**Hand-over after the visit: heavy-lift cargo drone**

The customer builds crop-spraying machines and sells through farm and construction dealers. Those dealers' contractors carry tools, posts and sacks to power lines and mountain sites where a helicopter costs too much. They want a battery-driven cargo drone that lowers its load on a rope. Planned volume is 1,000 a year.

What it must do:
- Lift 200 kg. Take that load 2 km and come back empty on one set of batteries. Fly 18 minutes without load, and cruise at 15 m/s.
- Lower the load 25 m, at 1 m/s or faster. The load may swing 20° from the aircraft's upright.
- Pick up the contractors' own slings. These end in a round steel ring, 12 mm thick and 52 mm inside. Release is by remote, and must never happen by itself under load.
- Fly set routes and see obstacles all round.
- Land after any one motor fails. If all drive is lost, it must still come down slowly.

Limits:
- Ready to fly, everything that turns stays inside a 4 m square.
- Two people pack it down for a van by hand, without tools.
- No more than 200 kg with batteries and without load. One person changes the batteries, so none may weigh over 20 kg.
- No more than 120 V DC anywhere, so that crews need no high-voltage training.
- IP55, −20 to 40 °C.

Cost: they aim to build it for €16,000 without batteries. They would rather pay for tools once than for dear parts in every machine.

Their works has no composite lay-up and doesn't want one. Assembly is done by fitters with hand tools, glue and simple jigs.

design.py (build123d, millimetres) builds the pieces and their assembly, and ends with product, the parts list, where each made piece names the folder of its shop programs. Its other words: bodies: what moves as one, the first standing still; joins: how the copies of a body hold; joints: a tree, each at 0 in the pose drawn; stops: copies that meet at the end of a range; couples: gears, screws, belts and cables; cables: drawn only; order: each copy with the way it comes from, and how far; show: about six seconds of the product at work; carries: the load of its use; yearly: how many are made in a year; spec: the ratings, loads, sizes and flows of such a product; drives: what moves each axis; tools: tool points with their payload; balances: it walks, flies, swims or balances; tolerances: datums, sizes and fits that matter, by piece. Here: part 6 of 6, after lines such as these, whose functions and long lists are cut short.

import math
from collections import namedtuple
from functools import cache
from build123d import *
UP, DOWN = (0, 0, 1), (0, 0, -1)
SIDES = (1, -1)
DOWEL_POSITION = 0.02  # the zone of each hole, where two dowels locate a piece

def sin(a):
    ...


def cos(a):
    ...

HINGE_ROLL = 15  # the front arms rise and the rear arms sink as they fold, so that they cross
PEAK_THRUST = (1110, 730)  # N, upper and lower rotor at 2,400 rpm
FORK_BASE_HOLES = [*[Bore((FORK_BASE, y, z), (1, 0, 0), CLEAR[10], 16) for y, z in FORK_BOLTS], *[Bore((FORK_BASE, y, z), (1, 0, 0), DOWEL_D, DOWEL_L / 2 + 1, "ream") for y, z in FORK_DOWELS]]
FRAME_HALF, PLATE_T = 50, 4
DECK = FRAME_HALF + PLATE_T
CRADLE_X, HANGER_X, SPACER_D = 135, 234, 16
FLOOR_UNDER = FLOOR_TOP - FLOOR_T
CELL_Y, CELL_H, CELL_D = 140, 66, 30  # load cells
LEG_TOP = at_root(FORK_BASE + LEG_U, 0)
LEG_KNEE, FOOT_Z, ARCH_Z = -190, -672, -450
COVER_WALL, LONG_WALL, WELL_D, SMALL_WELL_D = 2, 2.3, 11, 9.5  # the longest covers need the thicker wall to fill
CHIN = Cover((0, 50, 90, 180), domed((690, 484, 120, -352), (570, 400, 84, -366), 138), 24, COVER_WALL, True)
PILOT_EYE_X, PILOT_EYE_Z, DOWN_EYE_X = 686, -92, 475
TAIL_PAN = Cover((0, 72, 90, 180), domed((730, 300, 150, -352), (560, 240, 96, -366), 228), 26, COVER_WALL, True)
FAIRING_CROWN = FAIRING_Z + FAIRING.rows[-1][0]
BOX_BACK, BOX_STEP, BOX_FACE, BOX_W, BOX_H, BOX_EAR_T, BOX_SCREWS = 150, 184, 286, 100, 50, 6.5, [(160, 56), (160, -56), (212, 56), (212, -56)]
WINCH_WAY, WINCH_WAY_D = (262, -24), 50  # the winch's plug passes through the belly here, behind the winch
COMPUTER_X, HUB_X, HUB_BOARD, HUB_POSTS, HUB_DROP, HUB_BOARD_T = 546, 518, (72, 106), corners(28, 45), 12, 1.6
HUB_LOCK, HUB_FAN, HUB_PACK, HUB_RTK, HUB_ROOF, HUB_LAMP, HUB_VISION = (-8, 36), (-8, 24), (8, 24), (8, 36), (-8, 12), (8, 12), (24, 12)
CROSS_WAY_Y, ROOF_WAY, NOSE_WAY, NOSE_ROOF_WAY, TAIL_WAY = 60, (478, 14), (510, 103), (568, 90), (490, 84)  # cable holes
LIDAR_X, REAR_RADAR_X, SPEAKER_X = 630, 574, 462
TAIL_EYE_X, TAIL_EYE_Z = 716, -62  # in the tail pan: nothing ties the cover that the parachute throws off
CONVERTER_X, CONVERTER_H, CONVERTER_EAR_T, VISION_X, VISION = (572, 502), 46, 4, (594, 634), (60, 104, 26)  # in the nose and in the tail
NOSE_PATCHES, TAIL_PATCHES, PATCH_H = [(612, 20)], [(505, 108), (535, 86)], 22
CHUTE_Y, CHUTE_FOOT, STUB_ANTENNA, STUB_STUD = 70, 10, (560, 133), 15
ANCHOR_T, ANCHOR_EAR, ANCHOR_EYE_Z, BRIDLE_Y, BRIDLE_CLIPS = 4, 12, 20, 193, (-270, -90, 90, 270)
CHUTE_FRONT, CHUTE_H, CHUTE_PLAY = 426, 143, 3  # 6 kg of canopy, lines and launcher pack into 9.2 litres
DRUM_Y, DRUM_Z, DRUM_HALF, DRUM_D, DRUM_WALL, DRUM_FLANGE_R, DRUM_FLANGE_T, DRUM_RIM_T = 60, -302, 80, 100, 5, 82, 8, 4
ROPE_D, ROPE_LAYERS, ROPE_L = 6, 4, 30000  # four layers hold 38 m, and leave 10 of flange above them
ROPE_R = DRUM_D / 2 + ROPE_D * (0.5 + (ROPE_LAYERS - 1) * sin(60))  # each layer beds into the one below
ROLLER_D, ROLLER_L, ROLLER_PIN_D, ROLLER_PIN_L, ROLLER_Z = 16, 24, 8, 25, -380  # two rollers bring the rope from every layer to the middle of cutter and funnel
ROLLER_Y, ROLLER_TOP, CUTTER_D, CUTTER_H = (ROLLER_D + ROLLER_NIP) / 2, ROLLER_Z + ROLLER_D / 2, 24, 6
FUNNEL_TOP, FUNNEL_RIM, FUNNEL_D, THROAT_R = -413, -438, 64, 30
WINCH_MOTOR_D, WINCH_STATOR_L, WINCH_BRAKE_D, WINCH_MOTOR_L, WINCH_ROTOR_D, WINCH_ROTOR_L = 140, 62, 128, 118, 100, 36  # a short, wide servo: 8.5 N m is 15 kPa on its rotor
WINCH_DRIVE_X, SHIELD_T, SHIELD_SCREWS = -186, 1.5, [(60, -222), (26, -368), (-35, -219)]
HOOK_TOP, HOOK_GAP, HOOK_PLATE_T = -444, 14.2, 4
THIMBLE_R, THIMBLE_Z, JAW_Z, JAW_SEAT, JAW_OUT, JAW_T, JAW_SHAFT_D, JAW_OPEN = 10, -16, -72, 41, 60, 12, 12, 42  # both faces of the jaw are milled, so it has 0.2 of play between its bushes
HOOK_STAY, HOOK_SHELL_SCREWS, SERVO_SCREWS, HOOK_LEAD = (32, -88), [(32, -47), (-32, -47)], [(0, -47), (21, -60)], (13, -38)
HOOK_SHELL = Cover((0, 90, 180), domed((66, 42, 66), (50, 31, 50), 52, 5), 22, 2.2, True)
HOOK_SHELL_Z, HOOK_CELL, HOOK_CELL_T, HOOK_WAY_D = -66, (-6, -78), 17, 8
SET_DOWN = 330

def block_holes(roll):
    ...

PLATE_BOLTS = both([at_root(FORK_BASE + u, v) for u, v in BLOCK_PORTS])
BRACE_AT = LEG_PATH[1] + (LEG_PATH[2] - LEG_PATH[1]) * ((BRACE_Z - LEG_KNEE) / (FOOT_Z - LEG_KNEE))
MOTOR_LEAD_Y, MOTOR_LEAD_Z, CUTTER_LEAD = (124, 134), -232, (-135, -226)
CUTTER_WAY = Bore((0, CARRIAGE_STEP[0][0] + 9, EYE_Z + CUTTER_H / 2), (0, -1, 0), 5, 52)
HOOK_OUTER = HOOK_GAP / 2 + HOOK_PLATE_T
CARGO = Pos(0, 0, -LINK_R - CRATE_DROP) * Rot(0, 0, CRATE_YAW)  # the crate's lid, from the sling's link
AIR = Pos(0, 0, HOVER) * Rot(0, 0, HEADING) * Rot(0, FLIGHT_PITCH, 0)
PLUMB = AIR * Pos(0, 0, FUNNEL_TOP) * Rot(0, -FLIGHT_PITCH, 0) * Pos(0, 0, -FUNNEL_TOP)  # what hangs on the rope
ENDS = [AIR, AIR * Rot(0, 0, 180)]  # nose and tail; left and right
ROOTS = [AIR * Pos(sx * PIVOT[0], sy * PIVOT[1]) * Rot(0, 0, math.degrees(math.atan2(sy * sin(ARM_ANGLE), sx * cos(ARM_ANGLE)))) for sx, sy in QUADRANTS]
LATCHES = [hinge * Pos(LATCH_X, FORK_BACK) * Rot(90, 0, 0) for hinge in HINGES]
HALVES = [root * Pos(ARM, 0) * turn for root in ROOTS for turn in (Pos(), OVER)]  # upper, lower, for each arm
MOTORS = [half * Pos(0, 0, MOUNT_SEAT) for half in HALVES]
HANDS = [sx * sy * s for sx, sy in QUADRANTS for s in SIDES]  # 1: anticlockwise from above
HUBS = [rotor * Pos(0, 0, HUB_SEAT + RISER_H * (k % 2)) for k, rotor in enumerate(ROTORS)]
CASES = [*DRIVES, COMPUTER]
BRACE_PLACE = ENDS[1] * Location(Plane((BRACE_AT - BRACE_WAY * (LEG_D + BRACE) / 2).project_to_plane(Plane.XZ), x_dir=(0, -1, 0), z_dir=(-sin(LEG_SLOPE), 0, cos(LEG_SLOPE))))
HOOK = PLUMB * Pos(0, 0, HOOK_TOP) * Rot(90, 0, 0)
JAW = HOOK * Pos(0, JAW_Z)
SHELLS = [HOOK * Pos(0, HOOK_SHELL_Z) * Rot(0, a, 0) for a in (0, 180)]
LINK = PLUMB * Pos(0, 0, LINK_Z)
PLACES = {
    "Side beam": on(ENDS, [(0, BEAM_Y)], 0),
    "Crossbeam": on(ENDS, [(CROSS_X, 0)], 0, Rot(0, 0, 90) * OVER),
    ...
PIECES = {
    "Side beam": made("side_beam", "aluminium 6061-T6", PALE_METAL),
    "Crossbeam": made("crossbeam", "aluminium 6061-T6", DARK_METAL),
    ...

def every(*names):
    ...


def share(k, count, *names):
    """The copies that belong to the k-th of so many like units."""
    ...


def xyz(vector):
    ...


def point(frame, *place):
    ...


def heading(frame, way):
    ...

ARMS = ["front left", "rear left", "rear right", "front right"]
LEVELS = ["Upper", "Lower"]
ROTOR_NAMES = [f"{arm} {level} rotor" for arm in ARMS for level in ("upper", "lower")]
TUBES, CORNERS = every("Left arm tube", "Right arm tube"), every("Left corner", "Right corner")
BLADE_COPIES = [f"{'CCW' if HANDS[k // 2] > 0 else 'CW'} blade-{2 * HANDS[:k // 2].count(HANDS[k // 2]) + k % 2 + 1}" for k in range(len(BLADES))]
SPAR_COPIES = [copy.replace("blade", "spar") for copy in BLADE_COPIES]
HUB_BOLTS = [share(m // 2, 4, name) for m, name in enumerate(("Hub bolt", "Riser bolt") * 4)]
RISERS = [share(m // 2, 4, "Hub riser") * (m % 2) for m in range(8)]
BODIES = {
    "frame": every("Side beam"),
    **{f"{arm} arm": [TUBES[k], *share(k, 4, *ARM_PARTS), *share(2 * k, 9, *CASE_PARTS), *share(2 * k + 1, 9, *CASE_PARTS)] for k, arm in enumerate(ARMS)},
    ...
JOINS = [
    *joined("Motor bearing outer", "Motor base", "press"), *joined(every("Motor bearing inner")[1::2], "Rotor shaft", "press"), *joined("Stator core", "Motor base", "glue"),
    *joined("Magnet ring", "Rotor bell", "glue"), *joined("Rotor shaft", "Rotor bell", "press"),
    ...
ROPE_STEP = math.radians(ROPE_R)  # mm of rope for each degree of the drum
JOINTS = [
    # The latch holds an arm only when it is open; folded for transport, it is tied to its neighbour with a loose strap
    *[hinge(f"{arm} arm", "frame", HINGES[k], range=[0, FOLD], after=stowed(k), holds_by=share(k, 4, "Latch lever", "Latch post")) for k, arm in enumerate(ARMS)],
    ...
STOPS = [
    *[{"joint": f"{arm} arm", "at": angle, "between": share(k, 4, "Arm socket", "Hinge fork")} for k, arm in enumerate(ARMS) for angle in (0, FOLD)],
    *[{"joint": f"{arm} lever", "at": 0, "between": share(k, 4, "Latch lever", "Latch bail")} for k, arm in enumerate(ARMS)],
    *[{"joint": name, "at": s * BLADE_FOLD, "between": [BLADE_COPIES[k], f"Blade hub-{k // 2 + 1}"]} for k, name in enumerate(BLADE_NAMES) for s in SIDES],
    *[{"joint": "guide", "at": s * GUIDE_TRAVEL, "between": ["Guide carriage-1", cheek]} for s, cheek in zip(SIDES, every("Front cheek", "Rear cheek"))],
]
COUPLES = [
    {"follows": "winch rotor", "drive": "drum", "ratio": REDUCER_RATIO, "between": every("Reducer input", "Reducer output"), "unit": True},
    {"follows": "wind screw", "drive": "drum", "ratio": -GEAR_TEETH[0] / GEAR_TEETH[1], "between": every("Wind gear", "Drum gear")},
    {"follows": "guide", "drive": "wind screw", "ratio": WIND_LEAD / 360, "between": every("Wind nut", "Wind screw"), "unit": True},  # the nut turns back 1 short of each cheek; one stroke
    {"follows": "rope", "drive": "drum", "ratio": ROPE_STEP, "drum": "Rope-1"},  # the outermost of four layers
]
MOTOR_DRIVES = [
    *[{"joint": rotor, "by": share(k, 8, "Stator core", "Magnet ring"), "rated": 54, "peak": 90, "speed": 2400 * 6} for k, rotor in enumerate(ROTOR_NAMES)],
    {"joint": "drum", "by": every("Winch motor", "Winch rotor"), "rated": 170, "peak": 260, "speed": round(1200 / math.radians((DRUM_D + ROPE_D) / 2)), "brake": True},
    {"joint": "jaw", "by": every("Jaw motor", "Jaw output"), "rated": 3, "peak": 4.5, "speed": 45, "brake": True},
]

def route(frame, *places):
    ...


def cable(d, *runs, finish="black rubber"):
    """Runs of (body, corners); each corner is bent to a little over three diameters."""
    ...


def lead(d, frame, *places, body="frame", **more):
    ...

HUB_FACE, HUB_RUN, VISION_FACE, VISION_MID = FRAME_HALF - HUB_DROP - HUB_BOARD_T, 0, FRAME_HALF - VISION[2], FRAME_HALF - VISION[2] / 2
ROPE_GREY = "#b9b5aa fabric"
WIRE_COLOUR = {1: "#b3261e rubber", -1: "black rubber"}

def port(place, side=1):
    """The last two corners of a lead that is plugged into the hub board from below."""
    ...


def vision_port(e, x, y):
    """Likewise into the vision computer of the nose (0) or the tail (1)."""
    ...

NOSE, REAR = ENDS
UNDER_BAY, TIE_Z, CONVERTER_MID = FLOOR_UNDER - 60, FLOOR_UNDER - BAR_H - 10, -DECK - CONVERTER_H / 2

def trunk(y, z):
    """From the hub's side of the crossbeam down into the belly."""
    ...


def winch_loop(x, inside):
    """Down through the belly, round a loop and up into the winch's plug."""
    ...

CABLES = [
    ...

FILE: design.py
    lead(4, NOSE, (DOWN_EYE_X, 0, 40 - DECK - CHIN.rows[-1][0]), (DOWN_EYE_X, 0, -100), (DOWN_EYE_X, -80, -90), (NOSE_WAY[0] - 3, -NOSE_WAY[1], -80), (NOSE_WAY[0] - 3, -NOSE_WAY[1], VISION_FACE - 14), *vision_port(0, -20, -40)),
    *[lead(2, NOSE, (x, s * y, STUB_STUD - DECK), (x, s * y, -8), (VISION_X[0], s * 80, VISION_FACE - 14), *vision_port(0, 0, s * 40)) for x, y in [STUB_ANTENNA] for s in SIDES],
    *[lead(2, NOSE, (x - 5, s * y, DECK + 12), (590 - 3 * s, s * y, DECK + 12), (590 - 3 * s, NOSE_ROOF_WAY[1] - 12, DECK + 12), (NOSE_ROOF_WAY[0] + 2 * s, NOSE_ROOF_WAY[1], DECK + 12), (NOSE_ROOF_WAY[0] + 2 * s, NOSE_ROOF_WAY[1], VISION_MID),
           (NOSE_ROOF_WAY[0] + 6 + 2 * s, VISION[1] / 2, VISION_MID)) for x, y in NOSE_PATCHES for s in SIDES],
    # tail
    lead(4, REAR, *vision_port(1, 0, -30)[::-1], (VISION_X[1], -70, VISION_FACE - 14), (HUB_X + HUB_VISION[0], -70, HUB_RUN), *port(HUB_VISION, -1)),
    lead(4, REAR, (REAR_RADAR_X - 13, HUB_VISION[1], HUB_RUN), *port(HUB_VISION)),
    lead(3, REAR, (TAIL_EYE_X - 12, 0, TAIL_EYE_Z), (VISION_X[1] + 20, 0, TAIL_EYE_Z), (VISION_X[1] + 20, 0, VISION_FACE)),
    lead(4, REAR, (SPEAKER_X, 0, DECK - TAIL_PAN.rows[-1][0] + COVER_WALL + 38), (SPEAKER_X, 0, -114), (TAIL_WAY[0] + 3, TAIL_WAY[1], -114), (TAIL_WAY[0] + 3, TAIL_WAY[1], HUB_RUN), *port(HUB_RTK)),
    *[lead(2, REAR, (x, s * y, PATCH_H - FRAME_HALF), (x, s * y, -14), (VISION_X[1] + dx, s * 66, -14), (VISION_X[1] + dx, s * 44, VISION_FACE - 14), (VISION_X[1] + dx, s * 44, VISION_FACE)) for (x, y), dx in zip(TAIL_PATCHES, (20, -20)) for s in SIDES],
    cable(4, ("frame", [*route(BRACE_PLACE, (40, 0, -22), (60, 0, -22), (80, 0, -15), (BRACE_AT.Y - 75, 0, -15), (BRACE_AT.Y - 50, -17, -15), (BRACE_AT.Y - 32, -17, 20), (BRACE_AT.Y - 26, 8, 50)),
                        *route(REAR, (LEG_TOP[0] - 22, 6 - LEG_TOP[1], LEG_KNEE - 10), (LEG_TOP[0] - 32, 10 - LEG_TOP[1], -150), (LEG_TOP[0] - 32, 10 - LEG_TOP[1], -100), (340, -130, -90), (340, -6, -90), (340, -6, 6), (HUB_X - 38, -6, 6),
                               (HUB_X - 10, -66, -10), (VISION_X[1] - 20, -66, -10), *vision_port(1, -20, -12))])),
    *[lead(ROPE_D, AIR, (x - ANCHOR_EAR - ANCHOR_T, y, DECK + ANCHOR_EYE_Z), (x - 30, y, DECK + ANCHOR_EYE_Z), *[(a, s * BRIDLE_Y, FAIRING_CROWN + ROPE_D / 2 + 1) for a in (310, -312)],
           (-350, s * 150, DECK + 4), (-385, s * 122, DECK + 4), (-CHUTE_FRONT, s * 122, DECK + 4), finish=ROPE_GREY) for s, (x, y) in zip(SIDES, PLATE_BOLTS)],  # the bridle's front legs
    # winch
    *[lead(6.5, REAR, (WINCH_WAY[0] + 3.5 * s, WINCH_WAY[1], FLOOR_UNDER - BOX_H), *winch_loop(3.5 * s, 0), finish=WIRE_COLOUR[s]) for s in SIDES],
    lead(3, REAR, *port(HUB_ROOF, -1)[::-1], *trunk(7, 6), (WINCH_WAY[0], WINCH_WAY[1] + 6, UNDER_BAY), *winch_loop(0, 6)),
    *[lead(d, AIR, (WINCH_DRIVE_X + shift, 85, z), (WINCH_DRIVE_X + shift, y, z), (x, y, z), (x, DRUM_Y + r * cos(45), DRUM_Z + r * sin(45))) for d, shift, x, y, z, r in [(8, 6, 225, MOTOR_LEAD_Y[0], MOTOR_LEAD_Z, WINCH_MOTOR_D / 2), (5, -8, 275, MOTOR_LEAD_Y[1], MOTOR_LEAD_Z, WINCH_BRAKE_D / 2)]],
    # the load cells are chained, and stay with the aircraft when the winch comes off
    lead(3, NOSE, *port(HUB_ROOF, -1)[::-1], *trunk(7, 6), (200, 7, UNDER_BAY), (180, CELL_Y, UNDER_BAY), (CRADLE_X + CELL_D / 2, CELL_Y, UNDER_BAY)),
    lead(3, NOSE, *[(s * (CRADLE_X - CELL_D / 2), CELL_Y, UNDER_BAY) for s in SIDES]),
    *[lead(3, end, *[(CRADLE_X, s * (CELL_Y - CELL_D / 2), UNDER_BAY - 5) for s in SIDES]) for end in ENDS],
    # the cutter's lead leaves the back of the carriage, and hangs in a loop from a clip over the middle of its travel, away from drum and rope
    cable(3, ("guide", route(AIR, *[(0, y, CUTTER_WAY.at[2]) for y in (-CUTTER_D / 2, -66)])),
          ("frame", route(AIR, (4, *CUTTER_LEAD), (WINCH_DRIVE_X, *CUTTER_LEAD), (WINCH_DRIVE_X, -85, CUTTER_LEAD[1])))),
    lead(ROPE_D, AIR, (0, DRUM_Y - ROPE_R - ROPE_D / 2, DRUM_Z - 10), (0, 0, ROLLER_Z), (0, 0, FUNNEL_TOP), body="guide", finish=ROPE_GREY),
    {"d": ROPE_D, "finish": ROPE_GREY, "through": [[body, xyz(point(PLUMB, 0, 0, z)), list(DOWN)] for body, z in [("guide", FUNNEL_TOP), ("hook", HOOK_TOP + THIMBLE_Z + THIMBLE_R)]]},
    # hook
    lead(3, HOOK, (10, -60, -33), (*HOOK_LEAD, -33), (*HOOK_LEAD, 26), (HOOK_LEAD[0], -59.6, 26), body="hook"),
    *[lead(1.5, HOOK, (-32, y, -HOOK_OUTER - HOOK_CELL_T), (-32, y, -35), (-26, y, -35), body="hook", finish=WIRE_COLOUR[s]) for s in SIDES for y in [HOOK_CELL[1] + 4 * s]],
    *[lead(2, shell, (0, -8, HOOK_SHELL.rows[-1][0] - 5), (0, -8, z), body="hook") for shell, z in zip(SHELLS, (HOOK_OUTER + 32, HOOK_OUTER + 28))],
]


# ---------------------------------------------------------------- order of assembly
FORWARD, BACKWARD, LEFTWARD = (1, 0, 0), (-1, 0, 0), (0, 1, 0)


def first(*names):
    return {"put": list(names)}


def put(names, way, travel, frame=AIR):
    return {"put": names, "from": xyz(heading(frame, way)), "travel": travel}


def fit(names, travel, way=UP):
    """Each copy comes along its own axis; those that come the same way share a step."""
    steps = {}
    for copy in names:
        name, number = copy.rsplit("-", 1)
        step = put([], way, travel, PLACES[name][int(number) - 1])
        steps.setdefault(str(step["from"]), step)["put"].append(copy)
    return list(steps.values())


def built(name, steps, way, travel, frame=AIR):
    return [{"group": name, "steps": steps}, put([f"@{name}"], way, travel, frame)]


def case_steps(k, *inside):
    """The gasket goes down first, so that the lid's notch comes down over the seal."""
    lid = [first(*share(k, 9, "Drive case")), put(share(k, 9, "Thermal pad"), DOWN, 30, CASES[k])]
    return [put(share(k, 9, "Case gasket"), UP, 130, CASES[k]), *inside, *built(f"case {k + 1}", lid, UP, 130, CASES[k]), *fit(share(k, 9, "Case washer"), 130), *fit(share(k, 9, "Case screw"), 130)]


def motor_steps(m):
    part, motor = lambda *names: share(m, 8, *names), MOTORS[m]
    bearings = [share(2 * m + n, 16, "Motor bearing outer", "Motor bearing inner") for n in (0, 1)]
    rotor = [first(*part("Rotor bell")), put(part("Magnet ring"), DOWN, 40, motor), put(part("Rotor shaft"), UP, 100, motor)]
    board = [first(*part("Drive board")), *fit(share(m // 2, 4, f"{LEVELS[m % 2]} supply socket"), 30, DOWN), *fit(part("Phase socket"), 30, DOWN), *fit(part("Socket seal"), 30, FORWARD)]
    # An anvil under the lower inner ring takes the rotor's press through the spacer, so that none of it passes the balls.
    return [first(*part("Motor base")), put(bearings[0], DOWN, 30, motor), put(part("Bearing spacer"), UP, 70, motor), put(bearings[1], UP, 30, motor), put(part("Stator core", "Stator winding"), UP, 50, motor),
            *built(f"rotor {m + 1}", rotor, UP, 100, motor), put(part("Shaft nut"), DOWN, 20, motor),
            put(part("Mount half"), DOWN, 60, motor), *fit(part("Motor screw"), 60), put(part("Window seal"), DOWN, 60, motor),
            *case_steps(m, *built(f"drive {m + 1}", board, UP, 130, CASES[m])), put(part("Phase plug"), FORWARD, 20, CASES[m]), *fit(part("Lead guard"), 120), *fit(part("Guard screw"), 120),
            *fit(share(m // 2, 4, "Arm lamp") * (1 - m % 2), 60, DOWN), *fit(share(m // 2, 4, f"{LEVELS[m % 2]} supply plug"), 60, DOWN)]  # its leads are drawn through the tube as the half goes on


def arm_steps(k):
    part, pair = lambda *names: share(k, 4, *names), (2 * k, 2 * k + 1)
    steps = [first(*part("Arm socket")), *fit(part("Hinge bush"), 20), *fit(part("Socket collar"), 50), put([TUBES[k]], FORWARD, 150, ROOTS[k]), put(part("Tube ferrule"), FORWARD, 180, ROOTS[k]),
             *fit(part("Lock switch"), 40, DOWN), *fit(part("Latch post"), 120), *fit(part("Post washer"), 30), *fit(part("Post nut"), 30)]
    for m in pair:
        steps += built(f"motor {m + 1}", motor_steps(m), UP, 80, HALVES[m])
    steps += fit(part("Clamp screw"), 120)
    return [*fit(part("Fork dowel"), 300), *fit(part("Hinge fork"), 300, FORWARD), *fit(part("Fork bolt"), 220),
            *built(f"{ARMS[k]} arm", steps, FORWARD, 400, ROOTS[k]), *fit(part("Hinge pin"), 160), *fit(part("Pin washer"), 40), *fit(part("Pin nut"), 40),
            *fit(part("Latch dowel"), 60), put(part("Latch base", "Latch lever", "Latch bail"), UP, 150, LATCHES[k]), *fit(part("Latch screw"), 150)]


def deck_steps(e, plate_copy, *more):
    return built(plate_copy[:-2].lower(), [first(plate_copy), *more, *[step for name in ("Lock nut", "Hub standoff", "Hub board", "Hub screw", "Vision computer", "Vision screw") for step in fit(share(e, 2, name), 60)]], UP, 120)


def leg_steps(e):
    part = lambda name: share(e, 2, name)
    steps = [first(*part("Leg")), *fit(part("Leg socket"), 100, DOWN), *fit(part("Leg bolt"), 120), *fit(part("Leg nut"), 120), *fit(part("Foot pad"), 60, DOWN)]
    return built(f"leg {e + 1}", steps, DOWN, 100)


def pack_steps(k):
    part = lambda name: share(k, 4, name)
    lid = [first(*part("Pack lid")), put(part("Pack handle"), UP, 20), *[put(part(name), DOWN, 80) for name in ("Handle plate", "Handle screw")], put(part("Pack button"), UP, 60)]
    steps = [first(*part("Pack case")), *[put(part(name), UP, 220) for name in ("Pack socket", "Cell stack", "Pack manager")], *built(f"pack lid {k + 1}", lid, UP, 60)]
    return built(f"pack {k + 1}", steps, UP, 500)


def propeller_steps(m):
    part = lambda name: share(m, 8, name)
    blades = [step for n in (2 * m, 2 * m + 1) for step in built(f"blade {n + 1}", [first(SPAR_COPIES[n]), put([BLADE_COPIES[n]], UP, 100, HUBS[m]), put([f"Blade sleeve-{n + 1}"], UP, 30, HUBS[m])], UP, 100, HUBS[m])]
    steps = [first(*part("Blade hub")), *fit(part("Blade bolt"), 60), put(part("Inner friction washer"), UP, 100, HUBS[m]), *blades,
             *[put(part(name), UP, 100, HUBS[m]) for name in ("Outer friction washer", "Blade clamp", "Blade washer", "Blade nut")]]
    return [*fit(RISERS[m], 60), *built(f"propeller {m + 1}", steps, UP, 200, HUBS[m]), *fit(HUB_BOLTS[m], 200)]


def each(travel, *names, way=UP):
    return [step for name in names for step in fit(every(name), travel, way)]


BAY_STEPS = [first("Bay floor-1"), *each(30, "Floor grommet"), *each(60, "Bay plug", "Terminal block", "Pack fan", "Pack rest", way=DOWN), *each(70, "Plug screw", "Fan screw"), *each(70, "Pack cradle", way=DOWN), *each(70, "Cradle screw", "Bay post", "Bay post screw")]
DRUM_STEPS = [first("Drum barrel-1"), *each(40, "Drum flange"), {"put": ["Rope-1"], "in_place": "wound"}]
GEAR_MOTOR_STEPS = [first(*every("Reducer case", "Reducer output", "Reducer input")), put(every("Winch motor", "Winch rotor"), FORWARD, 60), *each(100, "Winch motor screw")]
GUIDE_STEPS = [first("Guide carriage-1"), *each(30, "Guide bush"), put(every("Wind nut", "Wind screw"), FORWARD, 200), put(["Rope cutter-1"], FORWARD, 60), *each(60, "Rope roller", "Roller screw")]


def cheek_steps(n, cheek_copy, way):
    return [first(cheek_copy), put(share(n, 2, "Drum bearing outer", "Drum bearing inner"), way, 30), put(share(n, 2, "Wind bush"), way, 30)]


WINCH_STEPS = [
    *cheek_steps(0, "Front cheek-1", BACKWARD), put(["Drum shaft-1"], BACKWARD, 80), put(every("Drum key"), LEFTWARD, 120),
    *built("winch gear motor", GEAR_MOTOR_STEPS, FORWARD, 60), *each(300, "Reducer screw"),
    *built("drum", DRUM_STEPS, BACKWARD, 300), put(["Guide rod-1"], BACKWARD, 300), *built("guide", GUIDE_STEPS, BACKWARD, 300),
    *built("rear cheek", cheek_steps(1, "Rear cheek-1", FORWARD), BACKWARD, 80), *each(60, "Gear shield", way=DOWN), *each(60, "Shield screw"),
    *each(60, "Drum gear", way=DOWN), *each(200, "Drum gear pin"), *each(60, "Wind gear", way=DOWN), *each(200, "Wind gear pin"),
    *each(40, "Winch plate", "Cheek screw"), *each(250, "Winch drive", "Cable clip", way=DOWN), *each(40, "Winch drive screw"),
]
HOOK_STEPS = [
    first("Hook plate-1"), put(["Jaw bush-1"], UP, 20, HOOK),
    *built("jaw", [first("Hook jaw-1"), *each(50, "Jaw shaft"), *each(60, "Jaw pin")], UP, 40, HOOK), *each(50, "Rope thimble", "Hook stay"),
    *built("front hook plate", [first("Hook plate-2"), put(["Jaw bush-2"], DOWN, 20, HOOK)], UP, 40, HOOK),
    *each(60, "Hook grommet", "Thimble bolt", "Thimble nut", "Stay bolt", "Stay nut"), put(every("Jaw motor", "Jaw output"), UP, 40, HOOK), *each(60, "Jaw motor screw", "Hook cell", "Hook receiver", "Hook shell", "Hook button", "Shell screw"),
]
# The covers go on last: every lead is plugged into its box, hub or computer before that cover shuts. The leads of winch and
# stereo camera hang out of their covers, and are plugged in from outside once those units are on.
ORDER = [
    first("Front bottom plate-1"), *[put([copy], UP, 130) for copy in ("Crossbeam-1", CORNERS[0], CORNERS[3])], *each(130, "Side beam"), *fit(share(0, 2, "Bottom plate screw"), 40), *fit(share(0, 2, "Bottom dowel"), 40, DOWN),
    *each(40, "Rear bottom plate", way=DOWN), *[put([copy], UP, 130) for copy in ("Crossbeam-2", CORNERS[1], CORNERS[2])], *fit(share(1, 2, "Bottom plate screw"), 40), *fit(share(1, 2, "Bottom dowel"), 40, DOWN),
    *each(60, "Beam grommet", "Port grommet", "Port nut"), *each(30, "Block grommet"), *fit(every("Deck grommet")[:3], 30),
    *[step for e in (0, 1) for step in leg_steps(e)], *each(130, "Leg socket screw"),
    *each(130, "Computer standoff", "Static vent", "Inertial unit"), *case_steps(8, *each(130, "Lead seal"), put(["Flight board-1"], UP, 130)),
    *each(130, "Lidar", "Converter", "Converter screw", "Rear radar", "Unit screw", "Stub antenna", "Stub nut"),
    *deck_steps(0, "Front top plate-1", *each(40, "Radar", "Radar screw")), *fit(every("Patch antenna"), 300), *deck_steps(1, "Rear top plate-1"), *fit(every("Deck grommet")[3:], 30),
    *each(300, "Top plate screw", "Corner screw", "Bridle anchor", "Anchor screw"), *each(40, "Top dowel", way=DOWN), *each(300, "Radome", "Radome screw"),
    *[step for k in range(2) for step in built(f"rail {k + 1}", [first(*share(k, 2, "Lower rail")), *fit(share(k, 2, "Rail plug", "Rail spacer"), 40)], DOWN, 150)],
    *built("bay", BAY_STEPS, DOWN, 300), *each(150, "Hanger bolt"), *each(150, "Cradle bar", way=DOWN), *each(150, "Cradle bolt"), *each(100, "Load cell", way=DOWN),
    *each(100, "Link bar", "Feed bar", way=DOWN), *each(100, "Bus screw", "Bus cap"), *each(100, "Accessory port", "Port screw"), *each(350, "Side fairing", "Fairing screw", "Bridle clip"),
    *[step for k in range(4) for step in arm_steps(k)], *each(300, "RTK antenna"), *each(300, "Parachute", "Parachute screw"),
    *each(150, "Belly cover", "Belly screw"),
    *built("hood", [first("Hood-1"), *each(40, "Side camera")], UP, 400), *each(300, "Hood screw"),
    *built("chin", [first("Chin-1"), *each(60, "Pilot camera", "Down sensor")], DOWN, 200), *each(200, "Chin screw"),
    *built("tail pan", [first("Tail pan-1"), *each(260, "Loudspeaker"), *each(40, "Tail camera")], DOWN, 300), *each(300, "Pan screw"),
    *each(300, "Tail cover", "Tail screw"),
    *built("winch", WINCH_STEPS, DOWN, 150), *each(250, "Cell screw"), *built("winch cover", [first("Winch cover-1"), *each(20, "Sight window")], DOWN, 250), *each(250, "Winch cover screw"), *each(80, "Dock funnel", way=DOWN), *each(30, "Winch plug"),

    *built("brace", [first("Leg brace-1"), *each(40, "Stereo camera", way=DOWN), *each(60, "Camera screw")], DOWN, 500, BRACE_PLACE), *each(120, "Crush sleeve", "Brace bolt", "Brace nut"), *each(20, "Brace plug"),
    *built("hook", HOOK_STEPS, DOWN, 350, PLUMB),
    *[step for k in range(4) for step in pack_steps(k)], *each(300, "Pack retainer", "Pack lock"),
    *[step for m in range(8) for step in propeller_steps(m)],
    {"put": ["Sling-1"], "in_place": "threaded"}, put(["Crate-1"], FORWARD, 2200, LINK * CARGO),
]


def flying(turns, drop=0, jaw=0, seconds=1.5):
    """The rotors have made so many turns, each in its own sense, and the winch has paid out so much."""
    spin = {rotor: HANDS[k] * (1 - 2 * (k % 2)) * 360 * turns for k, rotor in enumerate(ROTOR_NAMES)}
    return {"move": {**spin, "drum": round(drop / ROPE_STEP), "jaw": jaw}, "seconds": seconds, "steady": True}


def dowelled(bores):
    """The two dowel holes of a face are reamed in one set-up on the mill, and measured."""
    return {"features": [{"at": xyz(Vector(b.at) + Vector(b.along) * b.depth / 2), "d": b.d, "size": "H7", "position": DOWEL_POSITION} for b in bores if b.kind == "ream"]}


product = {
    "name": "FlyCart 200 heavy-lift cargo drone",
    "yearly": 1000,
    "pieces": PIECES,
    "bodies": BODIES,
    "joins": JOINS,
    "joints": JOINTS,
    "stops": STOPS,
    "couples": COUPLES,
    "drives": MOTOR_DRIVES,
    "tools": [{"on": "Hook plate-1", "at": xyz(point(JAW, 0, -JAW_SEAT, 0)), "payload_kg": 200}],
    "balances": True,  # it flies
    "cables": CABLES,
    "order": ORDER,
    "show": [flying(2, seconds=1), flying(6, SET_DOWN, seconds=2), flying(7.5, SET_DOWN, -JAW_OPEN, 0.75), flying(9, SET_DOWN, 0, 0.75), flying(12)],
    "carries": [{"on": ["Hook jaw-1"], "newtons": 1960}],
    # Both ends of each blade bolt bear, so the holes are reamed in line with the clamp bolted onto its hub; the two are numbered and stay a pair.
    "tolerances": {"together": [["Blade hub", "Blade clamp"]],
                   "Hinge fork": dowelled(FORK_BASE_HOLES), "Left corner": dowelled(block_holes(HINGE_ROLL)), "Right corner": dowelled(block_holes(-HINGE_ROLL))},
    "spec": {"grams": 176000, "volts": 120, "ip": 55, "run_hours": 0.3,
             "loads": [{"on": f"Mount half-{m + 1}", "newtons": thrust, "way": xyz(heading(AIR, UP)), "at": xyz(MOTORS[m].position)} for m, thrust in enumerate(PEAK_THRUST)]},
}
